Builders of small robot arms and handling machines want to buy a finished joint instead of designing one. We supply such builders and need a rotary servo joint module: a closed body that carries the arm, turns it and controls itself from the machine's bus. The builder bolts a link to each end, plugs in power and bus, and expects the joint to know its angle at once.

It works indoors in dry air, all day and in any attitude, and may turn without end. If power fails, the payload must stay where it is. The machine's stop circuit must have the same effect, whatever the joint's controller is doing. Grease must stay out of the electrics, and regreasing must leave the drive end closed.

The fixed link centres on an 80 mm diameter and has twelve M3 screws on a 74 mm circle. The moving link centres on a 45 mm land, 3 mm high. It has sixteen M3 screws on a 54 mm circle at 18° steps, with every fifth place free.

The maker is a turning and milling shop. It can't cut gear teeth or wind motors, and its assemblers have no time to shim each unit.

| Target | Value |
|---|---|
| Volume | 1,000 a year |
| Torque, continuous | 22 N m |
| Torque, starting and stopping | 43 N m |
| Payload | 7.5 kg at 0.3 m |
| Speed | 222°/s |
| Supply | 48 V DC, 190 W rated |
| Bus | CAN and RS-485 |
| Body diameter, leads apart | 80 mm |
| Overall length | 100 mm at most |
| Mass | 1.7 kg at most |
| Backlash, unloaded | 0.2 mm at most, at 0.3 m |
| Cost to build | €600 at most |

# The design

### What the payload asks

Holding 7.5 kg level at 0.3 m takes 7.5 × 9.81 × 0.3 = 22 N m, the whole continuous rating. The other 21 N m are for speeding up and braking. 222°/s is 37 rpm, so the output delivers 22 × 3.87 = 85 W.

### Choices inside an 80 mm cylinder

| Question | Option | At the brief's limits | Result |
|---|---|---|---|
| Reducer | Two-stage planetary | A good one has about 3 arcmin: 300 × 3/3,438 = 0.26 mm | Too loose |
| | Strain wave | Many teeth mesh at once, nearly free of backlash | Chosen |
| Ratio | 50 | 22/(51 × 0.7) + 0.03 = 0.65 N m from a 0.5 N m motor | Too weak |
| | 100 | 37 × 101 = 3,740 rpm from a 3,000 rpm motor | Too slow |
| | 80 | 0.42 N m at 3,000 rpm | Chosen |
| Brake | On the output | Must hold 22 N m | Too big |
| | On the motor shaft | 22/81 = 0.27 N m | Chosen |
| Output angle | Sensor at the front | Its leads must pass the greased gear | Rejected |
| | Rod through the shaft | Both sensors sit on one board | Chosen |

The flexspline is held and the circular spline turns, so 81 motor turns make one output turn.

The gear is bought as a unit with its crossed roller bearing. Two ball bearings 15 mm apart would each see 22/0.015 = 1.5 kN from a 22 N m tilting load. The crossed rollers take it in one ring on a 60 mm circle.

### Torque from winding to link

The screws of the body leave room for a 60 mm stator. A frameless kit with a 10 mm stack gives 0.5 N m at 5.5 A. Less 0.03 N m for the shaft seal, and at 70% gear efficiency, that is 0.47 × 81 × 0.7 = 26.6 N m. The gear's 22 N m therefore sets the rating.

The peak of 43 N m asks 43/(81 × 0.7) + 0.03 = 0.79 N m, or 8.7 A. A limit of 8.5 A gives only 42 N m, so the controller's current limit, still 8.5 A in the design, must be raised to 8.7 A, for (8.7/11 − 0.03) × 81 × 0.7 = 43 N m. The motor plug's 9 A is enough only down to a gear efficiency of 43/(81 × (9/11 − 0.03)) = 67%, so the output's torque must be tested at 8.7 A, as must winding and bridge, which run hotter there than at 5.5 A.

The flexspline's rim is clamped between front housing and bearing ring, under the link's own screws. Each of the twelve carries 43/0.037/12 = 97 N. At the output, the moving link's sixteen screws carry 43/0.027/16 = 100 N each. An M3 tightened to 1.5 kN holds 225 N by friction at 0.15.

The housings behind the gear see no more torque than the motor's 0.8 N m, so four M3 tie screws join them.

### A shaft that finds the gear's axis without shims

The shaft runs in a 6901 bearing in the rear plate and a 688 in the output flange. With both bearings behind the gear, the wave generator would hang on a free end.

The rear bearing is 52.3 mm from the front one, and the middle of the wave generator is 5.8 mm from it. Only a ninth of any error at the rear reaches the gear. The housing pilots can thus be plain turned fits, 65.93 mm in 66 mm. The cam floats 0.2 mm each way on an Oldham coupling.

The rear bearing locates the shaft. The front one floats against a wave spring of about 15 N.

### Reading the output from the back

A 4 mm rod, fixed to the flange, passes through the shaft's 4.6 mm bore. A 3 mm magnet in its end stands 2 mm above the board. A small bearing in the shaft steadies it. Rod and magnet pass through that bearing, so the flange lifts off from the front. A magnetic disc on the shaft serves the motor.

### Stopping without the controller

The spring-applied brake gives 0.6 N m against 0.27 N m needed. A separate 48 V stop line alone feeds the brake coil and the gate driver. Opening it closes the brake and blocks the bridge.

### Board, leads and heat

One 64 mm board carries drive, sensors and bus. Its six MOSFETs press on a thermal pad on the cover's 2 mm floor. A steel plate screens the sensors from brake and motor.

Each phase has two leads and two plug poles of 4.5 A, so 9 A in all. The leads run down the wall of the brake's cup, and are plugged in sight. No cable crosses the joint, so it can turn without end.

Braking energy goes to a 27 Ω resistor in the machine: 54²/27 = 108 W.

### Bar instead of castings

If a die costs €10,000, four housing dies add €40 to each unit in the first year, and the pilots still need turning. Under the €600 aim, bar and tube win. Four short pieces also keep each important seat within a tool's reach. The price is three seams.

| Piece | Material | Process |
|---|---|---|
| Front housing, rear plate, rear cover | Aluminium 6061-T6 | Turned, milled, anodised |
| Output flange | Aluminium 6061-T6 | Turned, drilled |
| Motor housing | Aluminium 6061-T6 | Turned from tube, drilled, anodised |
| Motor shaft | 42CrMo4 | Turned, keyways milled, seal land hardened, ground |
| Rotor hub | 11SMnPb30 | Turned, bore ground |
| Rod hub | 11SMnPb30 | Turned, reamed |
| Encoder carrier | Aluminium 6061-T6 | Turned, slotted |
| Sensing rod | Stainless 303 | Ground bar, ends turned |
| Shield plate | DC01 | Laser-cut, zinc plated |
| Drive board | FR4 | Etched, placed, soldered |

Gear, motor kit, brake, bearings, seals, connectors and screws are bought. Hardening, grinding, laser cutting, coating and board work must be sent out.

### Closing it up, and opening it again

1. Bond the stator into the motor housing, and fit the rear plate while the lead ways are in sight.
2. Press in the shaft with its rotor.
3. Mount the gear on the front housing, lower both over the shaft, and tighten the tie screws.
4. From the rear, fit brake, shield and encoder disc.
5. From the front, fit wave generator, bearing, and flange with rod.
6. Fit the board, plug its leads and close the cover.

Four hidden M2.5 screws hold the gear while the builder has the twelve outer screws out. For regreasing, the moving link and four flange screws come off. The flange fits the gear in any of twenty positions, and the link fits the flange in any of four, so all three must be marked first. The rod comes out with it and leaves the shaft's bore open down to the board, so a bought rubber plug, tapered, must come in the module's box; it isn't in the model yet. It is to close the shaft's 6 mm mouth before any grease is handled. The shaft's end and the rod are wiped clean before the plug is pulled, and the rod can't go back in until it is out.

### Check against the brief

| Target | Verdict |
|---|---|
| 1,000 a year | Not shown: no process needs a die, but the shop's hours for 1,000/52 = 19 a week must be added up |
| All day, any attitude | The rear bearing holds the shaft both ways; the gear's life at 22 N m and 3,000 rpm must be worked out from its maker's data |
| 22 N m continuous | Within the torque of motor (26.6 N m) and gear (22 N m), but not shown for heat: the winding's temperature must be worked out and tested |
| 43 N m peak | Missed at the present 8.5 A, which gives 42 N m; the limit must go to 8.7 A, with torque and heat tested at that current |
| 7.5 kg at 0.3 m | Met at 22 N m, with nothing to spare: the moving link's own weight must count within it |
| 222°/s | Met: 3,000/81 = 37 rpm |
| 48 V, 190 W | To be tested: the shaft takes 0.42 × 314 = 132 W, leaving 58 W for losses |
| CAN and RS-485 | Met: both on the board |
| Link interfaces | Met: 80, 74, 54 and 45 mm |
| 80 mm diameter | Met: 80 mm, leads apart |
| 100 mm length | Body 88.5 mm; the plugs and leads behind it aren't modelled, and must be shown to fit in the other 11.5 mm |
| 1.7 kg | Met on estimate: the pieces add up to about 1.5 kg, and a similar module has 1.36 kg; to be weighed |
| 0.2 mm backlash | To be tested |
| Holds without power, and on stop | Met: 0.6 N m against 0.27 N m |
| Angle at power-up | Met in layout; accuracy to be tested |
| Grease kept in, drive end closed | Not met yet: with the flange off, the shaft's bore is open until the plug is added; leakage, also along the rod in the hollow shaft, to be tested |
| €600 | Not costed; bar stock, bought gear and a single board serve it, but parts, machining and assembly must be priced before release |

These weak spots remain:

- The rated torque needs the fixed link as a heat sink, whose least size must be worked out for the builder.
- The rear end isn't watertight, which dry indoor air doesn't ask.
- The magnet may give its chip up to an estimated 97 mT, and the chip allows 100. The field must be measured at the smallest gap, and the rod shortened if it is too strong.
- The slim brake's sizes must still be agreed with its maker.
- The builder must find room for the braking resistor; whether he can is still to be asked.

design.py (build123d, millimetres) builds the pieces and their assembly, and ends with product, the parts list, where each made piece names the folder of its shop programs. Its other words: bodies: what moves as one, the first standing still; joins: how the copies of a body hold; joints: a tree, each at 0 in the pose drawn; couples: gears, screws, belts and cables; cables: drawn only; order: each copy with the way it comes from, and how far; show: about six seconds of the product at work; part_of: the larger machine; yearly: how many are made in a year; spec: the ratings, loads, sizes and flows of such a product; drives: what moves each axis; tools: tool points with their payload; unit: two parts of one bought reducer or screw. Part 1 of 2:

FILE: design.py
"""80 joint module: hat-type strain wave gear, 48 V servo motor, brake, two encoders and drive in one 80 mm cylinder."""

import math

from build123d import *


# Heights along the axis, from the rear face. Each piece has its origin on the axis at its own Z_ height.
Z_COVER = 0
Z_PLATE = 8
Z_MOTOR_HOUSING = 14
Z_FRONT_HOUSING = 38.5
Z_GEAR = 53
Z_OUTER_RING = 56
Z_RING_FACE = 72.5
Z_SPLINE = 73
Z_FLANGE = 79.5
Z_FACE = 85.5
Z_TOP = 88.5

BODY_D = 80
BODY_TURN = 7  # the body's own x axis, from the product's
FLANGE_TURN = 9
EDGE = 0.3  # broken edges and seams
LEAD = 0.5  # lead-in chamfers
SLIP = 0.03  # play of a dowel or a sliding hub, given to the made piece
CLOSE = 0.02  # play of a pilot on the gear or under an encoder: H6 on g5
FLOAT = 0.01  # play of a ball bearing's outer ring in its seat: G6
TIGHT = 0.02  # interference of a press fit, reamed or ground
SNUG = 0.005  # interference of a ball bearing's ring on its ground seat: k5
BOND = 0.05  # gap of a bonded seat

# M3 fastening
M3 = 3
M3_PITCH = 0.5
M3_CORE = 2.5
M3_CLEAR = 3.4
SINK_HEAD_D = 6.72  # ISO 10642
RUN_OUT = 1.5  # core hole below a blind thread
DRILL_POINT = 140
KNURLS = 30  # round a cap screw's head

# Output flange
FLANGE_D = 63
SKIRT_H = 2.5
LAND_D = 45
DISH_D = 41
DISH_DEPTH = 2
BOSS_D = 20
BOSS_CONE = 82  # included angle of the boss's flank
OUTPUT_PCD = 54
OUTPUT_HOLES = 20
FLANGE_SCREWS = 4
FLANGE_CBORE_D = 6.2
FLANGE_CBORE = 4
HOLE_EDGE = 0.15
DISH_BLEND = 0.75
GREASE_ROOM_D = 45
GREASE_ROOM = 0.5

# Outer screws, and the notches that clear the gear's retaining screws
OUTER_PCD = 74
OUTER_SCREWS = 12
OUTER_START = 15
OUTER_THREAD = 7
NOTCHES = 4
NOTCH_W = 6
NOTCH_DEPTH = 3.5

# Sunk keeper screws hold the gear on the front housing while the outer screws are out for mounting
KEEPER_PCD = 73
KEEPERS = 4
KEEPER_START = 60
KEEPER_CBORE_D = 5  # more room round the head than the hole leaves the shank, and 1 of wall each side
KEEPER_CBORE = 2.8
M25 = 2.5
M25_PITCH = 0.45
M25_CLEAR = 2.9

# Housing joints: pilots, tie screws, cover screws and dowels
PILOT_D = 66
SPIGOT_D = PILOT_D - 0.07  # H8 on f7
TIE_PCD = 72
TIES = 4
TIE_START = 30
TIE_THREAD = 9.5
COVER_SCREW_START = 60
HEAD_CBORE_D = 6  # more room round the head than the hole leaves the shank; clears the rear plate's spigot, and leaves 1 of wall outside
HEAD_CBORE = 3.3
DOWEL_D = 3
DOWEL_L = 8
DOWEL_HOLE = 5
FRONT_DOWEL_ANGLE = 0
REAR_DOWEL_ANGLE = 180
COVER_DOWEL_ANGLE = 15  # not opposite the rear dowel, so that plate and cover seat one way only
COVER_FLOOR = 2
COVER_SPIGOT = 1.2
Z_COVER_LEDGE = 3.8  # metal round the counterbores
PLATE_PILOT = 4
CUP_D = 65.5
CUP_BORE = 63
Z_CUP_FLOOR = 26
Z_CUP_TOP = 30.5
HUB_BOSS_D = 28
LIP_D = 20.5
LIP = 1.5
Z_WALL = 51.5
GEAR_SPIGOT = 1.5

# Strain wave gear, hat type, size 17: pilots 60 h6 and 60 H7
RATIO = 80
GEAR_PILOT_D = 60
SEAL_D = 68
SEAL_H = 4
SEAL_GROOVE = (61.5, 64, 0.8)  # between its face and its dust lip: diameters of floor and mouth, depth
SEAL_BEAD = 0.6
SEAL_LIP_D = 59.2  # free, on the inner ring's 60
ROLLER_PCD = 60
ROLLER_D = 5
ROLLERS = 36
Z_ROLLERS = 62
RING_GAP = 0.5
INNER_RING_BORE = 47
INNER_RING_THREAD = 7
RETAINER_THREAD = 6
FLEX_BORE = 42.5
FLEX_WALL = 0.3
FLEX_TEETH_D = 43.8
FLEX_TEETH_W = 7
SPLINE_BORE = 44
Z_FLEX_END = 79

# Wave generator with Oldham coupling. The pilots leave its hub up to 0.023 off the gear's axis and tilted by 2 mrad;
# the cam floats 0.2 each way and tilts by 7 mrad, so it centres itself in the mesh
CAM_MAJOR = 30.5
CAM_MINOR = 29.5
CAM_HUB_D = 16
CAM_FLOAT = 0.2  # each way
CAM_COLLAR_D = 19
OLDHAM_D = 24
OLDHAM_DOG = (4, 1.5)  # width, height
OLDHAM_PLAY = 0.05  # along the axis, on each face
Z_CAM_HUB = 66
Z_OLDHAM = 68
Z_CAM = 72.5
Z_CAM_RECESS = 76
Z_CAM_CLIP = 77
WAVE_BEARING_W = 6
WAVE_BALLS = 23
WAVE_BALL_D = 4

# O-rings
CORD = 1
RIM_RING_D = 64
SPLINE_RING_D = 46
RING_GROOVE_W = 1.3
RING_GROOVE_DEPTH = 0.75

# Shaft seal DIN 3760 A between gear and motor
SHAFT_SEAL = (15, 26, 7)  # shaft, outside, width
SEAL_LEDGE_D = 20
Z_SHAFT_SEAL = 53
NECK_D = 32
Z_NECK = 61
SEAL_LEAD = (0.3, 0.8)  # of its seat: 20 degrees
SEAL_NOSE = (13, 3)  # the shaft's cone that opens the lip: small end, length

# Frameless motor 60 x 10
Z_STACK = 36
STATOR_D = 60
STATOR_BORE = 43
STACK = 10
END_WINDING = 4.5
STATOR_RIM = 1.8
STATOR_SHOULDER_D = 58.4
SLOTS = 18
POLES = 20
AIR_GAP = 0.6
ROTOR_BORE = 33
ROTOR_OVERHANG = 2
HUB_FLANGE_D = 36
HUB_FLANGE = 1.5
HUB_POCKET_D = 30
Z_HUB = Z_STACK - ROTOR_OVERHANG
Z_HUB_WEB = 43
Z_ROTOR_TOP = Z_STACK + STACK + ROTOR_OVERHANG
Z_HUB_TOP = Z_ROTOR_TOP + HUB_FLANGE

# Ball bearings (bore, outside, width, inner ring's outside) and their places
REAR_BEARING = (12, 24, 6, 15.8)  # 6901
FRONT_BEARING = (8, 16, 5, 10.6)  # 688
ROD_BEARING = (4, 7, 2.5, 4.8)  # MR74
BALL_SHARE = 1 / 3  # a ball's diameter, of outside less bore
Z_REAR_BEARING = Z_CUP_FLOOR  # the brake's plate holds its outer ring against the lip
Z_FRONT_BEARING = 78.8
Z_REAR_SHOULDER = Z_REAR_BEARING + REAR_BEARING[2]
Z_ROD_BEARING = 15
WAVE_SPRING = (13.2, 16, 0.2, 1.5)  # bore, outside, strip, working height; 2.3 free, 19 N a mm: 15 N, or 9 to 21 N over the stack's 0.3 each way
WAVE_SPRING_GAP = 10  # degrees
SHAFT_CLIP = (9.6, 1.1, 1)  # DIN 471 10: groove, its width, ring
Z_SPRING_SEAT = Z_FRONT_BEARING + FRONT_BEARING[2] + WAVE_SPRING[3]
Z_FLANGE_ROOF = 87

# Motor shaft
Z_SHAFT = 11
Z_SHAFT_TOP = 83.5
SHAFT_BORE = 4.6
SHAFT_MOUTH = (6, 3.5)  # round the rod hub's nose: diameter, depth
SHAFT_D = SHAFT_SEAL[0]
SEAT_D = 10  # h6, for the keyed hubs and the encoder carrier
HUB_SEAT_D = 16
COLLAR_D = 18
COLLAR = 2
NUT_PITCH = 0.75
NUT_THREAD = 5
UNDERCUT = (0.9, 0.2)  # width and depth, where a ground seat meets its shoulder
KEY = 3  # DIN 6885 A 3 x 3
KEYWAY_DEPTH = 1.8
HUB_KEYWAY_DEPTH = 1.4
CAM_KEY_L = 8
BRAKE_KEY_L = 6
Z_CAM_KEY = 72
Z_BRAKE_KEY = 22.7

# Spring-applied brake 46 x 14, hung from the cup's floor
BRAKE_D = 46
BRAKE_L = 14
BRAKE_BORE = 19
BRAKE_PCD = 40
BRAKE_SCREWS = 3
BRAKE_START = 30
BRAKE_SLEEVE_D = 5
BRAKE_PLATE = 1.5
BRAKE_DISC = 2.5
BRAKE_DISC_D = 33
BRAKE_ARMATURE = 2
BRAKE_GAP = 0.15
BRAKE_COIL = (24, 33, 6)  # bore, outside, height
BRAKE_SPRING = (3.6, 0.6, 6)  # outside, wire, depth of its pocket; 8.7 free, it presses with 22 N
BRAKE_SQUARE = 14.5
BRAKE_LEAD_ANGLE = 64
Z_BRAKE_HUB = 19.5
Z_BRAKE = Z_CUP_FLOOR - BRAKE_L
Z_BRAKE_DISC = Z_CUP_FLOOR - BRAKE_PLATE - BRAKE_DISC
Z_ARMATURE = Z_BRAKE_DISC - BRAKE_ARMATURE
Z_POLE_FACE = Z_ARMATURE - BRAKE_GAP
SHIELD = 1.5
SHIELD_BORE = 20
SHIELD_D = 46
Z_SHIELD = Z_BRAKE - SHIELD

# Encoders
Z_CODE_DISC = 7.3  # 0.4 over its chip; both are measured from the cup's floor, within 0.15
CODE_DISC = (14, 30, 2)  # bore, outside, thickness
CARRIER_FLANGE_D = 18
CARRIER_FLANGE = 1
CARRIER_HUB_D = 14.5
CARRIER_BORE = SEAT_D - NUT_PITCH
CARRIER_PILOT = 4.5
Z_CARRIER_PILOT = Z_BRAKE_HUB - CARRIER_PILOT
Z_CARRIER_THREAD = 10
DRIVER_SLOT = (2, 1.2)  # width, depth
ROD_D = 4
ROD_HEAD_D = 3
ROD_PRESS = 0.015
ROD_NOSE_D = 5.4
Z_ROD_HUB = 80.5
ROD_TAIL_D = ROD_BEARING[0] - CLOSE
ROD_TAIL = 11
ROD_TIP = (3.6, 0.8)  # the taper that finds the bearing: small end, length
Z_MAGNET = 8  # gives the chip 75 mT, or 58 to 97 over the stack's 0.3 each way; it needs 40 to 100
MAGNET = (3, 3)

# Drive board, its sockets and the ways for the leads
BOARD_D = 64
BOARD = 1.6
STANDOFF_L = 20
STANDOFF_AF = 5.5
STANDOFF_PCD = 55
STANDOFFS = 4
STANDOFF_START = 30
STANDOFF_SINK = 1  # keeps the screws' heads 2 from the windings
BOARD_HOLE_D = 3.2
Z_BOARD_TOP = Z_CUP_FLOOR - STANDOFF_L
Z_BOARD = Z_BOARD_TOP - BOARD
MOSFET = (3.3, 3.3, 1)
BRIDGE_PITCH = 8.4
BRIDGE_Y = -16.5
PAD = (27, 5)
POWER_PINS_Y = 20
POWER_PITCH = 5
POWER_WINDOW_W = 13
POWER_WINDOW = (5.5, 11.7)  # from, to
PLUG_STOP = (38.5, 6.8, 2)  # the cover's rib behind the power plug: its face from the axis, its top, corner radius
SIGNAL_PITCH = 1.25
PIN_HOLE_D = 1.9
SIGNAL_HOLE_D = 0.5
POWER_ANCHORS = (11, 10, 1)  # the socket's two anchor pins: apart, ahead of its poles, hole
CODE_TRACK_R = 11.25
# Sockets that stand in windows of the rear face, as (angle, radius), and their windows (radial, across, corner radius)
BUS_SOCKETS = ((148, 25.5), (182, 25.5))
STOP_SOCKET = (8, 27)
DUMP_SOCKET = (328, 27)
BUS_WINDOW = (7, 12, 2)
SMALL_WINDOW = (6, 10, 2)
REAR_WINDOWS = ((BUS_WINDOW, BUS_SOCKETS), (SMALL_WINDOW, (STOP_SOCKET, DUMP_SOCKET)))
# Sockets that lie on the board's rear face and open outward, as (angle, radius of the mouth); their leads come through notches (width, radius of the floor)
MOTOR_SOCKET = (270, 27.3)
BRAKE_SOCKET = (49, 26)
SENSOR_SOCKET = (68, 27)
LEAD_NOTCHES = ((MOTOR_SOCKET, 14, 28.5), (BRAKE_SOCKET, 5, 27.5), (SENSOR_SOCKET, 4, 28.5))
NOTCH_CORNER = 1
LEAD_BAY = (20, 35, 4.5)  # room in plate and cover for the phase leads' bend: width, reach from the axis, corner radius
Z_LEAD_BAY = (2.2, 12)  # from, to
XT30 = (10, 5.2, 9)  # AMASS XT30PW-M: across, high, deep
XT30_LEGS = 4
XT30_GRIP = 5
XT30_CUPS = 3.5
POWER_LEAD_D = 2.4
SLEEVE = (3.2, 7)  # outside, length
LOCK6 = (2, 16, 7.6)  # Molex Pico-Lock 2.0, 6 poles: high, across, deep
LOCK2 = (2, 6.8, 6.1)  # Molex Pico-Lock 1.5, 2 poles
SUR2 = (1.75, 3.8, 2.7)  # JST SUR, 2 poles
PHASE_PITCH = 2
BRAKE_PITCH = 1.5
SENSOR_PITCH = 0.8
FLAT_GRIP = 1
GH5 = (4.3, 9.5, 4.1)  # JST GH, 5 poles: radial, across, high
BLADE2 = (3.2, 4.25, 4.2)  # Molex PicoBlade, 2 poles
BLADE4 = (3.2, 6.75, 4.2)  # Molex PicoBlade, 4 poles
SHROUD = 0.6
FLAT_SHROUD = 0.3
LEAD_SLOT_R = 26
LEAD_SLOT_W = 6.5
LEAD_SLOT = (257, 279)  # angles of its ends
THERMISTOR_ANGLE = 90

XT60 = (16, 15.6, 8)
XT60_PITCH = 7.2
XT60_HOOD = 7  # over the solder cups
XT60_AT = (-48.5, 68.5)
XT60_TURN = 10

UP = (Align.CENTER, Align.CENTER, Align.MIN)
DOWN = (Align.CENTER, Align.CENTER, Align.MAX)


def outline(origin, *corners):
    """A turned outline as (diameter, z) about the piece's origin, from corners (diameter, height) or (diameter, height, chamfer)."""
    points = []
    for k, (d, z, *chamfered) in enumerate(corners):
        for other in (corners[k - 1], corners[(k + 1) % len(corners)]) if chamfered else ():
            share = chamfered[0] / math.hypot((other[0] - d) / 2, other[1] - z)
            points.append((d + (other[0] - d) * share, z + (other[1] - z) * share - origin))
        if not chamfered:
            points.append((d, z - origin))
    return points


def half_section(points):
    """The sketch that is revolved about z."""
    return Plane.XZ * Face(Wire.make_polygon([(d / 2, z) for d, z in points]))


def ring_section(bore, outside, z, height, chamfered=0):
    broken = (chamfered,) if chamfered else ()
    return half_section(outline(0, (bore, z), (outside, z, *broken), (outside, z + height, *broken), (bore, z + height)))


def drilled(d, depth, way, mouth_d=None, mouth_depth=0):
    """A blind hole that ends in the drill's point; it runs from z = 0 up (way 1) or down (-1), and its first length may be a thread."""
    point = d / 2 / math.tan(math.radians(DRILL_POINT / 2))
    mouth = [(mouth_d, 0), (mouth_d, mouth_depth), (d, mouth_depth)] if mouth_d else [(d, 0)]
    with BuildPart(mode=Mode.PRIVATE) as hole:
        revolve(half_section([(across, way * z) for across, z in [(0, 0), *mouth, (d, depth), (0, depth + point)]]), Axis.Z)
    return hole.part


def polar(radius, angle, z=0):
    return (radius * math.cos(math.radians(angle)), radius * math.sin(math.radians(angle)), z)


def on_circle(radius, angle, z=0):
    """A place whose x axis points away from the centre line."""
    return Location(polar(radius, angle, z), (0, 0, angle))


# ---------------------------------------------------------------- made pieces

FRONT_SEAT_D = FRONT_BEARING[1] + FLOAT
FLANGE_OUTLINE = outline(
    Z_FLANGE,
    (0, Z_TOP), (LAND_D, Z_TOP, LEAD), (LAND_D, Z_FACE), (FLANGE_D, Z_FACE, EDGE), (FLANGE_D, Z_FLANGE - SKIRT_H, EDGE),
    (GEAR_PILOT_D + CLOSE, Z_FLANGE - SKIRT_H, EDGE), (GEAR_PILOT_D + CLOSE, Z_FLANGE), (GREASE_ROOM_D, Z_FLANGE),
    (GREASE_ROOM_D - 2 * GREASE_ROOM, Z_FLANGE + GREASE_ROOM), (FRONT_SEAT_D, Z_FLANGE + GREASE_ROOM, EDGE), (FRONT_SEAT_D, Z_FLANGE_ROOF), (0, Z_FLANGE_ROOF))
BOSS_FOOT_D = BOSS_D + 2 * DISH_DEPTH * math.tan(math.radians(BOSS_CONE / 2))
DISH_FLOOR_D = DISH_D - 2 * DISH_DEPTH


def make_output_flange():
    with BuildPart() as flange:
        revolve(half_section(FLANGE_OUTLINE), Axis.Z)
        dish = outline(Z_FLANGE, (BOSS_D, Z_TOP), (BOSS_FOOT_D, Z_TOP - DISH_DEPTH), (DISH_FLOOR_D, Z_TOP - DISH_DEPTH), (DISH_D, Z_TOP))
        revolve(half_section(dish), Axis.Z, mode=Mode.SUBTRACT)
        fillet(flange.edges(Select.LAST).filter_by(GeomType.CIRCLE).group_by(Axis.Z)[0], DISH_BLEND)
        with Locations((0, 0, Z_FACE - Z_FLANGE)):
            with PolarLocations(OUTPUT_PCD / 2, OUTPUT_HOLES):
                CounterSinkHole(M3_CLEAR / 2, M3_CLEAR / 2 + HOLE_EDGE, counter_sink_angle=90)
            with PolarLocations(OUTPUT_PCD / 2, FLANGE_SCREWS):
                CounterSinkHole(FLANGE_CBORE_D / 2, FLANGE_CBORE_D / 2 + HOLE_EDGE, FLANGE_CBORE, 90)
    return flange.part


FRONT_HOUSING_OUTLINE = outline(
    Z_FRONT_HOUSING,
    (SHAFT_SEAL[1] + 2 * SEAL_LEAD[0], Z_NECK), (NECK_D, Z_NECK, EDGE), (NECK_D, Z_GEAR + GEAR_SPIGOT), (GEAR_PILOT_D - CLOSE, Z_GEAR + GEAR_SPIGOT, EDGE),
    (GEAR_PILOT_D - CLOSE, Z_GEAR), (BODY_D, Z_GEAR, EDGE), (BODY_D, Z_FRONT_HOUSING, EDGE), (PILOT_D, Z_FRONT_HOUSING, LEAD),
    (PILOT_D, Z_STACK + STACK + LEAD), (STATOR_D, Z_STACK + STACK + LEAD, EDGE), (STATOR_D, Z_WALL), (SEAL_LEDGE_D, Z_WALL, LEAD),
    (SEAL_LEDGE_D, Z_SHAFT_SEAL), (SHAFT_SEAL[1], Z_SHAFT_SEAL), (SHAFT_SEAL[1], Z_NECK - SEAL_LEAD[1]))


def make_front_housing():
    top = Z_GEAR - Z_FRONT_HOUSING
    with BuildPart() as housing:
        revolve(half_section(FRONT_HOUSING_OUTLINE), Axis.Z)
        with PolarLocations(KEEPER_PCD / 2, KEEPERS, KEEPER_START):
            Hole(M25_CLEAR / 2)
            Cylinder(KEEPER_CBORE_D / 2, KEEPER_CBORE, align=UP, mode=Mode.SUBTRACT)
        with BuildSketch(Plane.XY.offset(top)):
            with PolarLocations(BODY_D / 2, NOTCHES):
                SlotCenterToCenter(BODY_D - OUTER_PCD, NOTCH_W)
        extrude(amount=-NOTCH_DEPTH, mode=Mode.SUBTRACT)
        outer_thread = drilled(M3_CORE, OUTER_THREAD + RUN_OUT, -1, M3, OUTER_THREAD)
        with Locations((0, 0, top)), PolarLocations(OUTER_PCD / 2, OUTER_SCREWS, OUTER_START):
            add(outer_thread, mode=Mode.SUBTRACT)
        tie_thread = drilled(M3_CORE, TIE_THREAD + RUN_OUT, 1, M3, TIE_THREAD)
        with PolarLocations(TIE_PCD / 2, TIES, TIE_START):
            add(tie_thread, mode=Mode.SUBTRACT)
        dowel_hole = drilled(DOWEL_D + SLIP, DOWEL_HOLE, 1)
        with Locations(polar(TIE_PCD / 2, FRONT_DOWEL_ANGLE)):
            add(dowel_hole, mode=Mode.SUBTRACT)
    return housing.part


MOTOR_HOUSING_OUTLINE = outline(
    Z_MOTOR_HOUSING,
    (STATOR_D + BOND, Z_STACK + STACK, LEAD), (SPIGOT_D, Z_STACK + STACK, LEAD), (SPIGOT_D, Z_FRONT_HOUSING), (BODY_D, Z_FRONT_HOUSING, EDGE),
    (BODY_D, Z_MOTOR_HOUSING, EDGE), (PILOT_D, Z_MOTOR_HOUSING, LEAD), (PILOT_D, Z_CUP_TOP + LEAD), (STATOR_SHOULDER_D, Z_CUP_TOP + LEAD, EDGE),
    (STATOR_SHOULDER_D, Z_STACK), (STATOR_D + BOND, Z_STACK))


def make_motor_housing():
    top = Z_FRONT_HOUSING - Z_MOTOR_HOUSING
    with BuildPart() as housing:
        revolve(half_section(MOTOR_HOUSING_OUTLINE), Axis.Z)
        with PolarLocations(TIE_PCD / 2, TIES, TIE_START):
            Hole(M3_CLEAR / 2)
        for angle, z, way in ((REAR_DOWEL_ANGLE, 0, 1), (FRONT_DOWEL_ANGLE, top, -1)):
            dowel_hole = drilled(DOWEL_D - TIGHT, DOWEL_HOLE, way)
            with Locations(polar(TIE_PCD / 2, angle, z)):
                add(dowel_hole, mode=Mode.SUBTRACT)
    return housing.part


REAR_SEAT_D = REAR_BEARING[1] + FLOAT
REAR_PLATE_OUTLINE = outline(
    Z_PLATE,
    (LIP_D, Z_REAR_SHOULDER + LIP, EDGE), (HUB_BOSS_D, Z_REAR_SHOULDER + LIP, LEAD), (HUB_BOSS_D, Z_CUP_TOP), (CUP_D, Z_CUP_TOP, LEAD),
    (CUP_D, Z_MOTOR_HOUSING + PLATE_PILOT + 1), (SPIGOT_D, Z_MOTOR_HOUSING + PLATE_PILOT), (SPIGOT_D, Z_MOTOR_HOUSING),
    (BODY_D, Z_MOTOR_HOUSING, EDGE), (BODY_D, Z_PLATE, EDGE), (SPIGOT_D, Z_PLATE), (SPIGOT_D, Z_PLATE - COVER_SPIGOT, EDGE),
    (CUP_BORE, Z_PLATE - COVER_SPIGOT, EDGE), (CUP_BORE, Z_CUP_FLOOR), (REAR_SEAT_D, Z_CUP_FLOOR, EDGE), (REAR_SEAT_D, Z_REAR_SHOULDER),
    (LIP_D, Z_REAR_SHOULDER))
SINK_D = SINK_HEAD_D + 2 * STANDOFF_SINK


def lead_bay(origin):
    """The sketch of the phase leads' bay, on its floor, in a piece whose origin lies at that height."""
    width, reach, corner = LEAD_BAY
    with BuildSketch(Plane.XY.offset(Z_LEAD_BAY[0] - origin), mode=Mode.PRIVATE) as bay:
        with Locations(on_circle(reach, MOTOR_SOCKET[0])):
            RectangleRounded(width, width, corner, align=(Align.MAX, Align.CENTER))
    return bay.sketch


def make_rear_plate():
    """Carries the locating bearing, the brake in its cup, and the drive board. All but its rim is"""
    floor, bay = Z_CUP_TOP - Z_PLATE, lead_bay(Z_PLATE)
    with BuildPart() as plate:
        revolve(half_section(REAR_PLATE_OUTLINE), Axis.Z)
        with PolarLocations(TIE_PCD / 2, TIES, TIE_START):
            Hole(M3_CLEAR / 2)
            Cylinder(HEAD_CBORE_D / 2, HEAD_CBORE, align=UP, mode=Mode.SUBTRACT)
        with PolarLocations(TIE_PCD / 2, TIES, COVER_SCREW_START):
            Hole(M3 / 2)
        with Locations(polar(TIE_PCD / 2, REAR_DOWEL_ANGLE), polar(TIE_PCD / 2, COVER_DOWEL_ANGLE)):
            Hole((DOWEL_D + SLIP) / 2)
        with Locations((0, 0, floor)):
            with PolarLocations(BRAKE_PCD / 2, BRAKE_SCREWS, BRAKE_START):
                Hole(M3 / 2)
            with PolarLocations(STANDOFF_PCD / 2, STANDOFFS, STANDOFF_START):
                CounterSinkHole(M3_CLEAR / 2, SINK_D / 2, Z_CUP_TOP - Z_CUP_FLOOR, 90)
        with BuildSketch(Plane.XY.offset(floor)):  # ways for the motor's and the thermistor's leads and their plugs
            with BuildLine(mode=Mode.PRIVATE) as middle:
                CenterArc((0, 0), LEAD_SLOT_R, LEAD_SLOT[0], LEAD_SLOT[1] - LEAD_SLOT[0])
            SlotArc(middle.wire(), LEAD_SLOT_W)
            with Locations(polar(LEAD_SLOT_R, THERMISTOR_ANGLE)):
                Circle(LEAD_SLOT_W / 2)
        extrude(amount=Z_CUP_FLOOR - Z_CUP_TOP, mode=Mode.SUBTRACT)
        mouths = plate.edges(Select.LAST).group_by(Axis.Z)
        chamfer(mouths[0] + mouths[-1], LEAD)  # in place of grommets, which the plugs would not pass
        with Locations((0, TIE_PCD / 2, POWER_WINDOW[1] - Z_PLATE)):  # upper half of the power socket's window
            Box(POWER_WINDOW_W, POWER_WINDOW_W, POWER_WINDOW_W, align=DOWN, mode=Mode.SUBTRACT)
        extrude(bay, amount=Z_LEAD_BAY[1] - Z_LEAD_BAY[0], mode=Mode.SUBTRACT)
    return plate.part


REAR_COVER_OUTLINE = outline(
    Z_COVER,
    (0, COVER_FLOOR), (CUP_BORE, COVER_FLOOR), (CUP_BORE, Z_COVER_LEDGE, EDGE), (PILOT_D, Z_COVER_LEDGE), (PILOT_D, Z_PLATE, EDGE), (BODY_D, Z_PLATE, EDGE),
    (BODY_D, Z_COVER, LEAD), (0, Z_COVER))


def make_rear_cover():
    """Closes the drive and is its heat sink."""
    bay = lead_bay(Z_COVER)
    with BuildPart() as cover:
        revolve(half_section(REAR_COVER_OUTLINE), Axis.Z)
        with PolarLocations(TIE_PCD / 2, TIES, COVER_SCREW_START):
            Hole(M3_CLEAR / 2)
            Cylinder(HEAD_CBORE_D / 2, HEAD_CBORE, align=UP, mode=Mode.SUBTRACT)
        dowel_hole = drilled(DOWEL_D - TIGHT, DOWEL_HOLE, -1)
        with Locations(polar(TIE_PCD / 2, COVER_DOWEL_ANGLE, Z_PLATE)):
            add(dowel_hole, mode=Mode.SUBTRACT)
        with BuildSketch():  # windows of the bus, stop and braking resistor sockets
            for window, sockets in REAR_WINDOWS:
                with Locations(*[on_circle(radius, angle) for angle, radius in sockets]):
                    RectangleRounded(*window)
        extrude(amount=COVER_FLOOR, mode=Mode.SUBTRACT)
        extrude(bay, amount=Z_PLATE, mode=Mode.SUBTRACT)
        with Locations((0, TIE_PCD / 2, PLUG_STOP[1])):  # lower half of the power socket's window
            Box(POWER_WINDOW_W, POWER_WINDOW_W, POWER_WINDOW_W, align=UP, mode=Mode.SUBTRACT)
        with BuildSketch(Plane.XY.offset(POWER_WINDOW[0])):  # the plug lies in this pocket, whose end takes a pull on the lead
            with Locations((0, PLUG_STOP[0])):
                RectangleRounded(POWER_WINDOW_W, POWER_WINDOW_W, PLUG_STOP[2], align=(Align.CENTER, Align.MAX))
        extrude(amount=Z_PLATE, mode=Mode.SUBTRACT)
    return cover.part


FRONT_JOURNAL_D = FRONT_BEARING[0] + SNUG
REAR_JOURNAL_D = REAR_BEARING[0] + SNUG
ROD_SEAT_D = ROD_BEARING[1] + FLOAT
Z_ROD_SEAT = Z_ROD_BEARING + ROD_BEARING[2]
Z_SEAL_LAND = (Z_HUB_TOP + LEAD, Z_CAM_HUB - SEAL_NOSE[1])
Z_SHAFT_MOUTH = Z_SHAFT_TOP - SHAFT_MOUTH[1]
SHAFT_OUTLINE = outline(
    Z_SHAFT,
    (SHAFT_MOUTH[0], Z_SHAFT_TOP, EDGE), (FRONT_JOURNAL_D, Z_SHAFT_TOP, EDGE), (FRONT_JOURNAL_D, Z_FRONT_BEARING), (SEAT_D, Z_FRONT_BEARING, 0.2),
    (SEAT_D, Z_CAM_HUB), (SEAL_NOSE[0], Z_CAM_HUB), (SHAFT_D, Z_SEAL_LAND[1]), (SHAFT_D, Z_SEAL_LAND[0]), (HUB_SEAT_D + TIGHT, Z_HUB_TOP - LEAD), (HUB_SEAT_D + TIGHT, Z_HUB_WEB),
    (COLLAR_D, Z_HUB_WEB), (COLLAR_D, Z_HUB_WEB - COLLAR, EDGE), (SHAFT_D, Z_HUB_WEB - COLLAR), (SHAFT_D, Z_REAR_SHOULDER, 0.2), (REAR_JOURNAL_D, Z_REAR_SHOULDER),
    (REAR_JOURNAL_D, Z_REAR_BEARING + EDGE, EDGE), (SEAT_D, Z_REAR_BEARING + EDGE), (SEAT_D, Z_SHAFT, LEAD),
    (ROD_SEAT_D, Z_SHAFT, EDGE), (ROD_SEAT_D, Z_ROD_SEAT), (SHAFT_BORE + 1, Z_ROD_SEAT), (SHAFT_BORE, Z_ROD_SEAT + LEAD),
    (SHAFT_BORE, Z_SHAFT_MOUTH - (SHAFT_MOUTH[0] - SHAFT_BORE) / 2 / math.tan(math.radians(DRILL_POINT / 2))), (SHAFT_MOUTH[0], Z_SHAFT_MOUTH))
KEYWAYS = ((Z_CAM_KEY, CAM_KEY_L), (Z_BRAKE_KEY, BRAKE_KEY_L))


def undercut(d, z):
    """A groove as (floor diameter, seat diameter, lower height, width)."""
    return (d - 2 * UNDERCUT[1], d, z, UNDERCUT[0])


FRONT_GROOVES = [undercut(FRONT_JOURNAL_D, Z_FRONT_BEARING), undercut(SEAT_D, Z_CAM_HUB), undercut(HUB_SEAT_D + TIGHT, Z_HUB_WEB)]
REAR_GROOVES = [undercut(SEAT_D, Z_REAR_BEARING + EDGE - UNDERCUT[0]), undercut(REAR_JOURNAL_D, Z_REAR_SHOULDER - UNDERCUT[0])]
CLIP_GROOVE = (SHAFT_CLIP[0], SEAT_D, Z_CAM_CLIP, SHAFT_CLIP[1])  # it begins at the hub's end, so its spare width is the ring's end room


def make_motor_shaft():
    """Hollow, for the sensing rod, and hard and ground under the seal's lip"""
    with BuildPart() as shaft:
        revolve(half_section(SHAFT_OUTLINE), Axis.Z)
        for floor, seat, z, width in (*FRONT_GROOVES, CLIP_GROOVE, *REAR_GROOVES):
            revolve(ring_section(floor, seat, z - Z_SHAFT, width), Axis.Z, mode=Mode.SUBTRACT)
        with BuildSketch(Plane.YZ.offset(SEAT_D / 2 - KEYWAY_DEPTH)):
            for z, length in KEYWAYS:
                with Locations((0, z - Z_SHAFT)):
                    SlotOverall(length, KEY, rotation=90)
        extrude(amount=KEY, mode=Mode.SUBTRACT)
    return shaft.part


HUB_OUTLINE = outline(
    Z_HUB,
    (HUB_SEAT_D, Z_HUB_TOP, EDGE), (HUB_FLANGE_D, Z_HUB_TOP, EDGE), (HUB_FLANGE_D, Z_ROTOR_TOP), (ROTOR_BORE - BOND, Z_ROTOR_TOP), (ROTOR_BORE - BOND, Z_HUB, LEAD),
    (HUB_POCKET_D, Z_HUB, EDGE), (HUB_POCKET_D, Z_HUB_WEB), (HUB_SEAT_D, Z_HUB_WEB, LEAD))


def make_rotor_hub():
    """A bell that carries the magnet ring"""
    with BuildPart() as hub:
        revolve(half_section(HUB_OUTLINE), Axis.Z)
    return hub.part


Z_CARRIER_FLANGE = Z_CODE_DISC + CODE_DISC[2]
CARRIER_OUTLINE = outline(
    Z_CODE_DISC,
    (SEAT_D + CLOSE, Z_BRAKE_HUB, EDGE), (CARRIER_HUB_D, Z_BRAKE_HUB, EDGE), (CARRIER_HUB_D, Z_CARRIER_FLANGE + CARRIER_FLANGE), (CARRIER_FLANGE_D, Z_CARRIER_FLANGE + CARRIER_FLANGE, EDGE),
    (CARRIER_FLANGE_D, Z_CARRIER_FLANGE), (CODE_DISC[0] - CLOSE, Z_CARRIER_FLANGE), (CODE_DISC[0] - CLOSE, Z_CODE_DISC, EDGE), (CARRIER_BORE, Z_CODE_DISC, EDGE),
    (CARRIER_BORE, Z_CARRIER_PILOT - NUT_PITCH / 2), (SEAT_D + CLOSE, Z_CARRIER_PILOT))


def make_encoder_carrier():
    """Its plain bore centres the code disc on the shaft's ground seat, within 0.03; its thread clamps brake hub and rear bearing to the shoulder"""
    with BuildPart() as carrier:
        revolve(half_section(CARRIER_OUTLINE), Axis.Z)
        revolve(ring_section(0, SEAT_D, Z_CARRIER_THREAD - Z_CODE_DISC, Z_CARRIER_PILOT - Z_CARRIER_THREAD), Axis.Z, mode=Mode.SUBTRACT)  # M10 x 0.75
        Box(CARRIER_FLANGE_D, *DRIVER_SLOT, align=UP, mode=Mode.SUBTRACT)
    return carrier.part


ROD_HUB_OUTLINE = outline(
    Z_ROD_HUB,
    (ROD_HEAD_D, Z_FLANGE_ROOF), (FRONT_SEAT_D - BOND, Z_FLANGE_ROOF, EDGE), (FRONT_SEAT_D - BOND, Z_SPRING_SEAT), (ROD_NOSE_D, Z_SPRING_SEAT),
    (ROD_NOSE_D, Z_ROD_HUB, EDGE), (ROD_HEAD_D, Z_ROD_HUB, EDGE))


def make_rod_hub():
    """Its face is bonded to the flange's roof and squares the rod, which it grips over two diameters; the wave spring bears on it"""
    with BuildPart() as hub:
        revolve(half_section(ROD_HUB_OUTLINE), Axis.Z)
    return hub.part


Z_ROD_TOP = Z_FLANGE_ROOF - 0.2
ROD_OUTLINE = outline(
    Z_MAGNET,
    (0, Z_ROD_TOP), (ROD_HEAD_D + ROD_PRESS, Z_ROD_TOP, EDGE), (ROD_HEAD_D + ROD_PRESS, Z_ROD_HUB), (ROD_D, Z_ROD_HUB),
    (ROD_D, Z_MAGNET + ROD_TAIL + LEAD), (ROD_TAIL_D, Z_MAGNET + ROD_TAIL), (ROD_TAIL_D, Z_MAGNET + ROD_TIP[1]), (ROD_TIP[0], Z_MAGNET),
    (MAGNET[0] + BOND, Z_MAGNET), (MAGNET[0] + BOND, Z_MAGNET + MAGNET[1]), (0, Z_MAGNET + MAGNET[1]))


def make_sensing_rod():
    """Brings the output's angle through the motor shaft to the board. With its magnet it passes its bearing, so the flange lifts off from the front"""
    with BuildPart() as rod:
        revolve(half_section(ROD_OUTLINE), Axis.Z)
    return rod.part


def make_shield_plate():
    """Screens the encoders from the fields of brake and motor"""
    with BuildPart() as shield:
        with BuildSketch():
            Circle(SHIELD_D / 2)
            Circle(SHIELD_BORE / 2, mode=Mode.SUBTRACT)
            with PolarLocations(BRAKE_PCD / 2, BRAKE_SCREWS, BRAKE_START):
                Circle(M3_CLEAR / 2, mode=Mode.SUBTRACT)
        extrude(amount=SHIELD)
    return shield.part


def pin_row(count, pitch):
    return [(k - (count - 1) / 2) * pitch for k in range(count)]


def make_drive_board():
    """Servo drive with both encoder chips"""
    with BuildPart() as board:
        with BuildSketch():
            Circle(BOARD_D / 2)
            with PolarLocations(STANDOFF_PCD / 2, STANDOFFS, STANDOFF_START):
                Circle(BOARD_HOLE_D / 2, mode=Mode.SUBTRACT)
            with Locations(*[(x, POWER_PINS_Y) for x in pin_row(2, POWER_PITCH)]):
                Circle(PIN_HOLE_D / 2, mode=Mode.SUBTRACT)
            for (angle, radius), poles in ((STOP_SOCKET, 2), (DUMP_SOCKET, 4)):
                with Locations(on_circle(radius, angle)), Locations(*[(0, y) for y in pin_row(poles, SIGNAL_PITCH)]):
                    Circle(SIGNAL_HOLE_D / 2, mode=Mode.SUBTRACT)
            for (angle, _), width, floor in LEAD_NOTCHES:
                with Locations(on_circle(floor, angle)):
                    RectangleRounded(BOARD_D, width, NOTCH_CORNER, align=(Align.MIN, Align.CENTER), mode=Mode.SUBTRACT)
            with Locations(*[(x, POWER_PINS_Y + POWER_ANCHORS[1]) for x in pin_row(2, POWER_ANCHORS[0])]):
                Circle(POWER_ANCHORS[2] / 2, mode=Mode.SUBTRACT)
        extrude(amount=BOARD)
    return board.part


# ---------------------------------------------------------------- bought: the gear, origin on its seat

RACE = ROLLER_D / math.sqrt(2)  # half the diagonal of the square raceway


def make_bearing_outer_ring():
    bore = ROLLER_PCD + 2 * RING_GAP
    with BuildPart() as ring:
        revolve(half_section(outline(
            Z_GEAR,
            (bore, Z_OUTER_RING), (BODY_D, Z_OUTER_RING, EDGE), (BODY_D, Z_RING_FACE, EDGE), (SEAL_D, Z_RING_FACE), (SEAL_D, Z_RING_FACE - SEAL_H), (bore, Z_RING_FACE - SEAL_H),
            (bore, Z_ROLLERS + RACE - RING_GAP), (ROLLER_PCD + 2 * RACE, Z_ROLLERS), (bore, Z_ROLLERS - RACE + RING_GAP))), Axis.Z)
        with Locations((0, 0, Z_OUTER_RING - Z_GEAR)):
            with PolarLocations(OUTER_PCD / 2, OUTER_SCREWS, OUTER_START):
                Hole(M3_CLEAR / 2)
            with PolarLocations(OUTER_PCD / 2, NOTCHES):
                Cylinder(M3 / 2, RETAINER_THREAD, align=UP, mode=Mode.SUBTRACT)
            with PolarLocations(KEEPER_PCD / 2, KEEPERS, KEEPER_START):
                Cylinder(M25 / 2, RETAINER_THREAD, align=UP, mode=Mode.SUBTRACT)
    return ring.part


def make_bearing_inner_ring():
    low = Z_OUTER_RING + RING_GAP
    with BuildPart() as ring:
        revolve(half_section(outline(
            Z_GEAR,
            (INNER_RING_BORE, low, 1), (ROLLER_PCD, low, EDGE), (ROLLER_PCD, Z_ROLLERS - RACE), (ROLLER_PCD - 2 * RACE, Z_ROLLERS), (ROLLER_PCD, Z_ROLLERS + RACE),
            (ROLLER_PCD, Z_SPLINE, EDGE), (INNER_RING_BORE, Z_SPLINE))), Axis.Z)
        with Locations((0, 0, Z_SPLINE - Z_GEAR)), PolarLocations(OUTPUT_PCD / 2, OUTPUT_HOLES):
            Hole(M3 / 2, INNER_RING_THREAD)
    return ring.part


def make_crossed_rollers():
    with BuildPart() as rollers:
        for k, lean in enumerate((45, -45)):
            with Locations((0, 0, Z_ROLLERS - Z_GEAR)), PolarLocations(ROLLER_PCD / 2, ROLLERS // 2, k * 360 / ROLLERS):
                Cylinder(ROLLER_D / 2 - 0.01, ROLLER_D - 0.2, rotation=(0, lean, 0))
    return rollers.part


def make_output_seal():
    low, web = Z_RING_FACE - SEAL_H, Z_RING_FACE - 1.8
    floor, mouth, depth = SEAL_GROOVE
    with BuildPart() as seal:
        revolve(half_section(outline(
            Z_GEAR,
            (SEAL_D, low, EDGE), (SEAL_D, Z_RING_FACE), (mouth, Z_RING_FACE), (floor, Z_RING_FACE - depth), (ROLLER_PCD + 0.4, Z_RING_FACE - 0.2),
            (SEAL_LIP_D, Z_RING_FACE - 0.3), (ROLLER_PCD + 1.2, Z_RING_FACE - 1.6), (SEAL_LIP_D, low + 1),  # dust lip and grease lip
            (ROLLER_PCD + 1.2, low + 0.3), (ROLLER_PCD + 2.4, low + 0.3), (ROLLER_PCD + 2.8, web), (SEAL_D - 2, web), (SEAL_D - 2, low))), Axis.Z)
        fillet(seal.faces().sort_by(Axis.Z)[-1].edges(), SEAL_BEAD)
    return seal.part


def make_flexspline():
    """The hat is drawn relaxed and round, with its 160 teeth as a plain band"""
    under, over, wall_d = Z_OUTER_RING - 0.7, Z_OUTER_RING - 0.3, FLEX_BORE + 2 * FLEX_WALL
    with BuildPart() as hat:
        revolve(half_section(outline(
            Z_GEAR,
            (GEAR_PILOT_D, Z_GEAR, EDGE), (BODY_D, Z_GEAR, 0.2), (BODY_D, Z_OUTER_RING, 0.2), (GEAR_PILOT_D + 2, Z_OUTER_RING), (GEAR_PILOT_D, over), (wall_d, over, 0.8),
            (wall_d, Z_FLEX_END - FLEX_TEETH_W - 1), (FLEX_TEETH_D, Z_FLEX_END - FLEX_TEETH_W), (FLEX_TEETH_D, Z_FLEX_END), (FLEX_BORE, Z_FLEX_END, 0.2),
            (FLEX_BORE, under, 1), (GEAR_PILOT_D, under))), Axis.Z)
        revolve(ring_section(RIM_RING_D + CORD - RING_GROOVE_W, RIM_RING_D + CORD + RING_GROOVE_W, 0, RING_GROOVE_DEPTH), Axis.Z, mode=Mode.SUBTRACT)
        with PolarLocations(OUTER_PCD / 2, OUTER_SCREWS, OUTER_START):
            Hole(M3_CLEAR / 2)
        with PolarLocations(OUTER_PCD / 2, NOTCHES):
            Hole(M3_CLEAR / 2)
        with PolarLocations(KEEPER_PCD / 2, KEEPERS, KEEPER_START):
            Hole(M25_CLEAR / 2)
    return hat.part


def make_circular_spline():
    """Its 162 teeth are drawn as a plain bore"""
    with BuildPart() as spline:
        revolve(half_section(outline(
            Z_GEAR,
            (SPLINE_BORE, Z_SPLINE - 2, LEAD), (INNER_RING_BORE, Z_SPLINE - 2), (INNER_RING_BORE, Z_SPLINE), (GEAR_PILOT_D, Z_SPLINE, EDGE),
            (GEAR_PILOT_D, Z_FLANGE, LEAD), (SPLINE_BORE, Z_FLANGE, EDGE))), Axis.Z)
        groove = ring_section(SPLINE_RING_D + CORD - RING_GROOVE_W, SPLINE_RING_D + CORD + RING_GROOVE_W, Z_FLANGE - Z_GEAR - RING_GROOVE_DEPTH, RING_GROOVE_DEPTH)
        revolve(groove, Axis.Z, mode=Mode.SUBTRACT)
        with Locations((0, 0, Z_FLANGE - Z_GEAR)), PolarLocations(OUTPUT_PCD / 2, OUTPUT_HOLES):
            Hole(M3_CLEAR / 2)
    return spline.part


def keyed_bore():
    with BuildSketch(mode=Mode.PRIVATE) as bore:
        Circle(SEAT_D / 2)
        Rectangle(SEAT_D / 2 + HUB_KEYWAY_DEPTH, KEY, align=(Align.MIN, Align.CENTER))
    return bore.sketch


CAM_BORE = CAM_HUB_D + 2 * CAM_FLOAT


def oldham_dogs(z, turn, play=0):
    """The sketch of two dogs, or of their slots, across the coupling at that height."""
    with BuildSketch(Plane.XY.offset(z - Z_GEAR), mode=Mode.PRIVATE) as dogs:
        Circle(OLDHAM_D / 2 + play)
        Rectangle(2 * OLDHAM_D, OLDHAM_DOG[0] + play, rotation=turn, mode=Mode.INTERSECT)
    return dogs.sketch


def make_wave_generator_hub():
    """The ring that keeps the cam on it is drawn as a collar"""
    bore, dogs, collar = keyed_bore(), oldham_dogs(Z_OLDHAM, 0), Z_CAM_RECESS + OLDHAM_PLAY
    with BuildPart() as hub:
        revolve(half_section(outline(
            Z_GEAR,
            (0, Z_CAM_HUB), (OLDHAM_D, Z_CAM_HUB, EDGE), (OLDHAM_D, Z_OLDHAM), (CAM_HUB_D, Z_OLDHAM), (CAM_HUB_D, collar), (CAM_COLLAR_D, collar),
            (CAM_COLLAR_D, Z_CAM_CLIP), (0, Z_CAM_CLIP))), Axis.Z)
        extrude(dogs, amount=OLDHAM_DOG[1])
        extrude(bore, amount=Z_FLANGE - Z_GEAR, mode=Mode.SUBTRACT)
    return hub.part


def make_oldham_ring():
    depth = OLDHAM_DOG[1] + OLDHAM_PLAY
    under, over = oldham_dogs(Z_OLDHAM, 0, CLOSE), oldham_dogs(Z_CAM, 90, CLOSE)
    with BuildPart() as ring:
        revolve(ring_section(CAM_BORE, OLDHAM_D, Z_OLDHAM + OLDHAM_PLAY - Z_GEAR, Z_CAM - Z_OLDHAM - 2 * OLDHAM_PLAY), Axis.Z)
        extrude(under, amount=depth, mode=Mode.SUBTRACT)
        extrude(over, amount=-depth, mode=Mode.SUBTRACT)
    return ring.part


def make_wave_generator_cam():
    dogs = oldham_dogs(Z_CAM, 90)
    with BuildPart() as cam:
        with BuildSketch(Plane.XY.offset(Z_CAM - Z_GEAR)):
            Ellipse(CAM_MAJOR / 2, CAM_MINOR / 2)
        extrude(amount=WAVE_BEARING_W)
        extrude(dogs, amount=-OLDHAM_DOG[1])
        with Locations((0, 0, Z_CAM_RECESS - Z_GEAR)):  # room for the hub's collar and the circlip
            Cylinder(OLDHAM_D / 2, WAVE_BEARING_W, align=UP, mode=Mode.SUBTRACT)
            Hole(CAM_BORE / 2)
    return cam.part


def make_flexible_bearing():
    """Two thin rings and their balls, bent to the cam's ellipse."""
    a, b, section = CAM_MAJOR / 2, CAM_MINOR / 2, (FLEX_BORE - CAM_MAJOR) / 2 - 0.02
    ring = (section - WAVE_BALL_D) / 2 + 0.2
    with BuildPart() as bearing:
        with BuildSketch(Plane.XY.offset(Z_CAM - Z_GEAR)):
            for grown, mode in ((section, Mode.ADD), (section - ring, Mode.SUBTRACT), (ring, Mode.ADD), (0, Mode.SUBTRACT)):
                Ellipse(a + grown, b + grown, mode=mode)
        extrude(amount=WAVE_BEARING_W)
        turns = [math.tau * (k + 0.5) / WAVE_BALLS for k in range(WAVE_BALLS)]
        with Locations(*[Location(((a + section / 2) * math.cos(t), (b + section / 2) * math.sin(t), Z_CAM + WAVE_BEARING_W / 2 - Z_GEAR), (0, 0, math.degrees(t) + 90)) for t in turns]):
            Sphere(WAVE_BALL_D / 2)
    return bearing.part


# ---------------------------------------------------------------- bought: the motor kit, origin on the stack's seat

WINDING_OUTSIDE = STATOR_D - 2 * STATOR_RIM
WINDING_BORE = STATOR_BORE + 2.6
WINDING_R = (WINDING_OUTSIDE + WINDING_BORE) / 4


def stator_slots():
    with BuildSketch(mode=Mode.PRIVATE) as slots:
        with PolarLocations(WINDING_R, SLOTS):
            Rectangle((WINDING_OUTSIDE - WINDING_BORE) / 2 - 1, 4)
    return slots.sketch


def make_stator_stack():
    slots = stator_slots()
    with BuildPart() as stack:
        revolve(ring_section(STATOR_BORE, STATOR_D, 0, STACK), Axis.Z)
        extrude(slots, amount=STACK, mode=Mode.SUBTRACT)
        with PolarLocations(STATOR_BORE / 2, SLOTS):  # slot mouths between the teeth
            Box(4, 1.2, STACK, align=UP, mode=Mode.SUBTRACT)
    return stack.part


def make_stator_windings():
    slots = stator_slots()
    with BuildPart() as windings:
        for root, crown in ((0, -END_WINDING), (STACK, STACK + END_WINDING)):
            revolve(half_section(outline(0, (WINDING_BORE, root), (WINDING_OUTSIDE, root), (WINDING_OUTSIDE, crown, 1.3), (WINDING_BORE, crown, 1.3))), Axis.Z)
            with Locations((0, 0, crown)), PolarLocations(WINDING_R, SLOTS):  # between the coils
                Box(8, 0.9, END_WINDING * 1.5, mode=Mode.SUBTRACT)
        extrude(slots, amount=STACK)
    return windings.part


def make_thermistor():
    with BuildPart() as bead:
        with Locations(on_circle(WINDING_R, THERMISTOR_ANGLE, -END_WINDING)):
            Box(2, 3, 1, align=DOWN)
    return bead.part


def make_rotor():
    outside, length = STATOR_BORE - 2 * AIR_GAP, STACK + 2 * ROTOR_OVERHANG
    with BuildPart() as rotor:
        revolve(ring_section(ROTOR_BORE, outside, -ROTOR_OVERHANG, length), Axis.Z)
        with Locations((0, 0, STACK / 2)), PolarLocations(outside / 2, POLES):  # between the magnets
            Box(4.8, 0.5, length, mode=Mode.SUBTRACT)
    return rotor.part

# ---------------------------------------------------------------- bought: the brake, origin on its back, closed

BRAKE_SPRING_START = BRAKE_START + 180 / BRAKE_SCREWS


def make_brake_body():
    pole = Z_POLE_FACE - Z_BRAKE
    with BuildPart() as body:
        revolve(ring_section(BRAKE_BORE, BRAKE_D, 0, pole, EDGE), Axis.Z)
        revolve(ring_section(*BRAKE_COIL[:2], pole - BRAKE_COIL[2], BRAKE_COIL[2]), Axis.Z, mode=Mode.SUBTRACT)
        with PolarLocations(BRAKE_PCD / 2, BRAKE_SCREWS, BRAKE_START):
            Cylinder(BRAKE_SLEEVE_D / 2, BRAKE_L - BRAKE_PLATE, align=UP)  # sleeves that set the gap and guide the armature
            Hole(M3_CLEAR / 2)
        with Locations((0, 0, pole)), PolarLocations(BRAKE_PCD / 2, BRAKE_SCREWS, BRAKE_SPRING_START):
            Hole(BRAKE_SPRING[0] / 2 + 0.2, BRAKE_SPRING[2])
        with Locations(on_circle(BRAKE_PCD / 2, BRAKE_LEAD_ANGLE, pole)):  # where the leads come out
            Box(8, 4, 3, align=DOWN, mode=Mode.SUBTRACT)
    return body.part


def make_brake_coil():
    with BuildPart() as coil:
        revolve(ring_section(*BRAKE_COIL[:2], Z_POLE_FACE - Z_BRAKE - BRAKE_COIL[2], BRAKE_COIL[2] - 0.2), Axis.Z)
    return coil.part


def make_brake_spring():
    """A coil spring, drawn as the tube that it fills"""
    with BuildPart() as spring:
        revolve(ring_section(BRAKE_SPRING[0] - 2 * BRAKE_SPRING[1], BRAKE_SPRING[0], 0, BRAKE_SPRING[2] + BRAKE_GAP), Axis.Z)
    return spring.part


def make_brake_armature():
    with BuildPart() as armature:
        revolve(ring_section(BRAKE_BORE, BRAKE_D, Z_ARMATURE - Z_BRAKE, BRAKE_ARMATURE), Axis.Z)
        with PolarLocations(BRAKE_PCD / 2, BRAKE_SCREWS, BRAKE_START):
            Hole(BRAKE_SLEEVE_D / 2 + 0.05)
    return armature.part


def make_brake_friction_plate():
    with BuildPart() as plate:
        revolve(ring_section(BRAKE_BORE, BRAKE_D, BRAKE_L - BRAKE_PLATE, BRAKE_PLATE), Axis.Z)
        with PolarLocations(BRAKE_PCD / 2, BRAKE_SCREWS, BRAKE_START):
            Hole(M3_CLEAR / 2)
    return plate.part


def make_brake_disc():
    with BuildPart() as disc:
        with BuildSketch(Plane.XY.offset(Z_BRAKE_DISC - Z_BRAKE)):
            Circle(BRAKE_DISC_D / 2)
            RectangleRounded(BRAKE_SQUARE + SLIP, BRAKE_SQUARE + SLIP, 3, mode=Mode.SUBTRACT)
        extrude(amount=BRAKE_DISC)
    return disc.part


def make_brake_hub():
    bore = keyed_bore()
    with BuildPart() as hub:
        with BuildSketch(Plane.XY.offset(Z_BRAKE_HUB - Z_BRAKE)):
            RectangleRounded(BRAKE_SQUARE, BRAKE_SQUARE, 3)
        extrude(amount=Z_CUP_FLOOR - Z_BRAKE_HUB - 1)
        with Locations((0, 0, Z_BRAKE_HUB - Z_BRAKE)):  # its nose bears on the rear bearing's inner ring
            Cylinder(BRAKE_SQUARE / 2 - 0.1, Z_REAR_BEARING - Z_BRAKE_HUB, align=UP)
        extrude(bore, amount=Z_REAR_BEARING - Z_BRAKE, mode=Mode.SUBTRACT)
    return hub.part


# ---------------------------------------------------------------- bought: standard parts

def make_plain_ring(bore, outside, height, chamfered=0):
    with BuildPart() as ring:
        revolve(ring_section(bore, outside, 0, height, chamfered), Axis.Z)
    return ring.part


def ball_track(bearing, play=0):
    """The section of the ring that the balls sweep."""
    bore, outside, width, _ = bearing
    return Plane.XZ * Pos((bore + outside) / 4, width / 2) * Circle(BALL_SHARE * (outside - bore) / 2 + play)


def make_inner_ring(bearing):
    (bore, _, width, shoulder), raceway = bearing, ball_track(bearing, FLOAT)
    with BuildPart() as ring:
        revolve(half_section(outline(0, (bore, 0, EDGE), (shoulder, 0), (shoulder, width), (bore, width, EDGE))), Axis.Z)
        revolve(raceway, Axis.Z, mode=Mode.SUBTRACT)
    return ring.part


def make_outer_ring(bearing):
    """With its balls and seals as one solid"""
    _, outside, width, shoulder = bearing
    race, balls = outside - (shoulder - bearing[0]), ball_track(bearing)
    with BuildPart() as ring:
        revolve(balls, Axis.Z)
        revolve(half_section(outline(
            0, (shoulder + 0.1, 0.2), (race, 0.2), (race, 0), (outside, 0, EDGE), (outside, width, EDGE), (race, width), (race, width - 0.2), (shoulder + 0.1, width - 0.2))), Axis.Z)
    return ring.part


def make_shaft_seal():
    """Drawn as it sits on the shaft, its spring toward the grease."""
    bore, outside, width = SHAFT_SEAL
    case = [(0.93, 0), (1, 0.1), (1, 0.9), (0.93, 1), (0.76, 1), (0.72, 0.95), (0.72, 0.28)]
    lip = [(0.3, 0.28), (0.25, 0.42), (0.3, 0.56), (0.3, 0.76), (0.36, 0.8), (0.36, 0.88), (0.3, 0.95), (0.23, 0.95), (0, 0.72), (0.205, 0.28), (0.22, 0)]
    with BuildPart() as seal:
        revolve(half_section([(bore + a * (outside - bore), b * width) for a, b in case] + [(bore + 2 * a * width, b * width) for a, b in lip]), Axis.Z)
        with Locations((0, 0, 0.66 * width)):  # garter spring
            Torus(bore / 2 + 0.34 * width, 0.07 * width)
    return seal.part


def make_screw(length, head, key, socket):
    """A socket screw; head: its corners (diameter, z) from the shank outward and up."""
    with BuildPart() as screw:
        revolve(half_section(outline(0, (0, -length), (head[0][0], -length, 0.35), *head, (0, head[-1][1]))), Axis.Z)
        with BuildSketch(Plane.XY.offset(head[-1][1])):
            RegularPolygon(key / 2, 6, major_radius=False)
        extrude(amount=-socket, mode=Mode.SUBTRACT)
    return screw.part


def make_cap_screw(length):
    return make_screw(length, [(M3, 0), (5.5, 0), (5.5, 2.7), (5, 3)], 2.5, 1.65)  # ISO 4762


def make_keeper_screw(length):
    return make_screw(length, [(M25, 0), (4.5, 0), (4.5, 2.25), (4.1, 2.5)], 2, 1.4)  # ISO 4762


def make_knurled_screw(length):
    plain = make_screw(length, [(M3, 0), (5.5, 0), (5.5, 3)], 2.5, 1.65)
    with BuildPart() as screw:
        add(plain)
        fillet(screw.edges().filter_by(GeomType.CIRCLE).sort_by(Axis.Z)[-1], 0.4)
        with Locations((0, 0, 0.3)), PolarLocations(2.78, KNURLS):
            Box(0.2, 0.2, 2.2, rotation=(0, 0, 45), align=UP, mode=Mode.SUBTRACT)
        with Locations((0, 0, 1.35)):
            Cone(0, 1.2, 0.5, align=DOWN, mode=Mode.SUBTRACT)
    return screw.part


def make_button_screw(length):
    return make_screw(length, [(M3, 0), (5.7, 0), (5.7, 0.25), (5.2, 0.7), (4.1, 1.25), (2.6, 1.65)], 2, 1)  # ISO 7380


def make_countersunk_screw(length):
    return make_screw(length, [(M3, (M3 - SINK_HEAD_D) / 2), (SINK_HEAD_D, 0)], 2, 1.3)  # ISO 10642


def make_o_ring(bore):
    """Drawn free; its groove squeezes it by a quarter."""
    with BuildPart() as ring:
        Torus((bore + CORD) / 2, CORD / 2)
    return ring.part


def make_key(length):
    with BuildPart() as key:
        with BuildSketch():
            SlotOverall(length, KEY)
        extrude(amount=KEY)
        chamfer(key.faces().sort_by(Axis.Z)[0].edges() + key.faces().sort_by(Axis.Z)[-1].edges(), 0.2)
    return key.part


def make_shaft_circlip():
    inner, lug, band, gap, lug_w, hole = SHAFT_CLIP[0] / 2, 3.3, 1.8, 2.4, 3, 1.5
    across = (gap + lug_w) / 2
    with BuildPart() as ring:
        with BuildSketch():
            with Locations((0, 0.2 * band)):
                Circle(inner + 0.8 * band)
            with Locations((-across, -0.6 * inner), (across, -0.6 * inner)):
                Rectangle(lug_w, inner + lug, align=(Align.CENTER, Align.MAX))
            Circle(inner + lug, mode=Mode.INTERSECT)
            Circle(inner, mode=Mode.SUBTRACT)
            Rectangle(gap, inner + 2 * lug, align=(Align.CENTER, Align.MAX), mode=Mode.SUBTRACT)
            with Locations(*[(side * across, -math.sqrt((inner + lug - hole) ** 2 - across**2)) for side in (-1, 1)]):
                Circle(hole / 2, mode=Mode.SUBTRACT)
        extrude(amount=SHAFT_CLIP[2])
    return ring.part


def make_wave_spring():
    """Split, and a little larger than its seat when free, so that it clings there."""
    bore, outside, strip, height = WAVE_SPRING
    wave, angles = (height - strip) / 2, range(WAVE_SPRING_GAP // 2, 360, WAVE_SPRING_GAP // 2)
    rims = [Edge.make_spline([polar(d / 2, angle, wave + wave * math.sin(math.radians(3 * angle))) for angle in angles]) for d in (bore, outside)]
    with BuildPart() as spring:
        extrude(Face.make_surface_from_curves(*rims), amount=strip, dir=(0, 0, 1))
    return spring.part
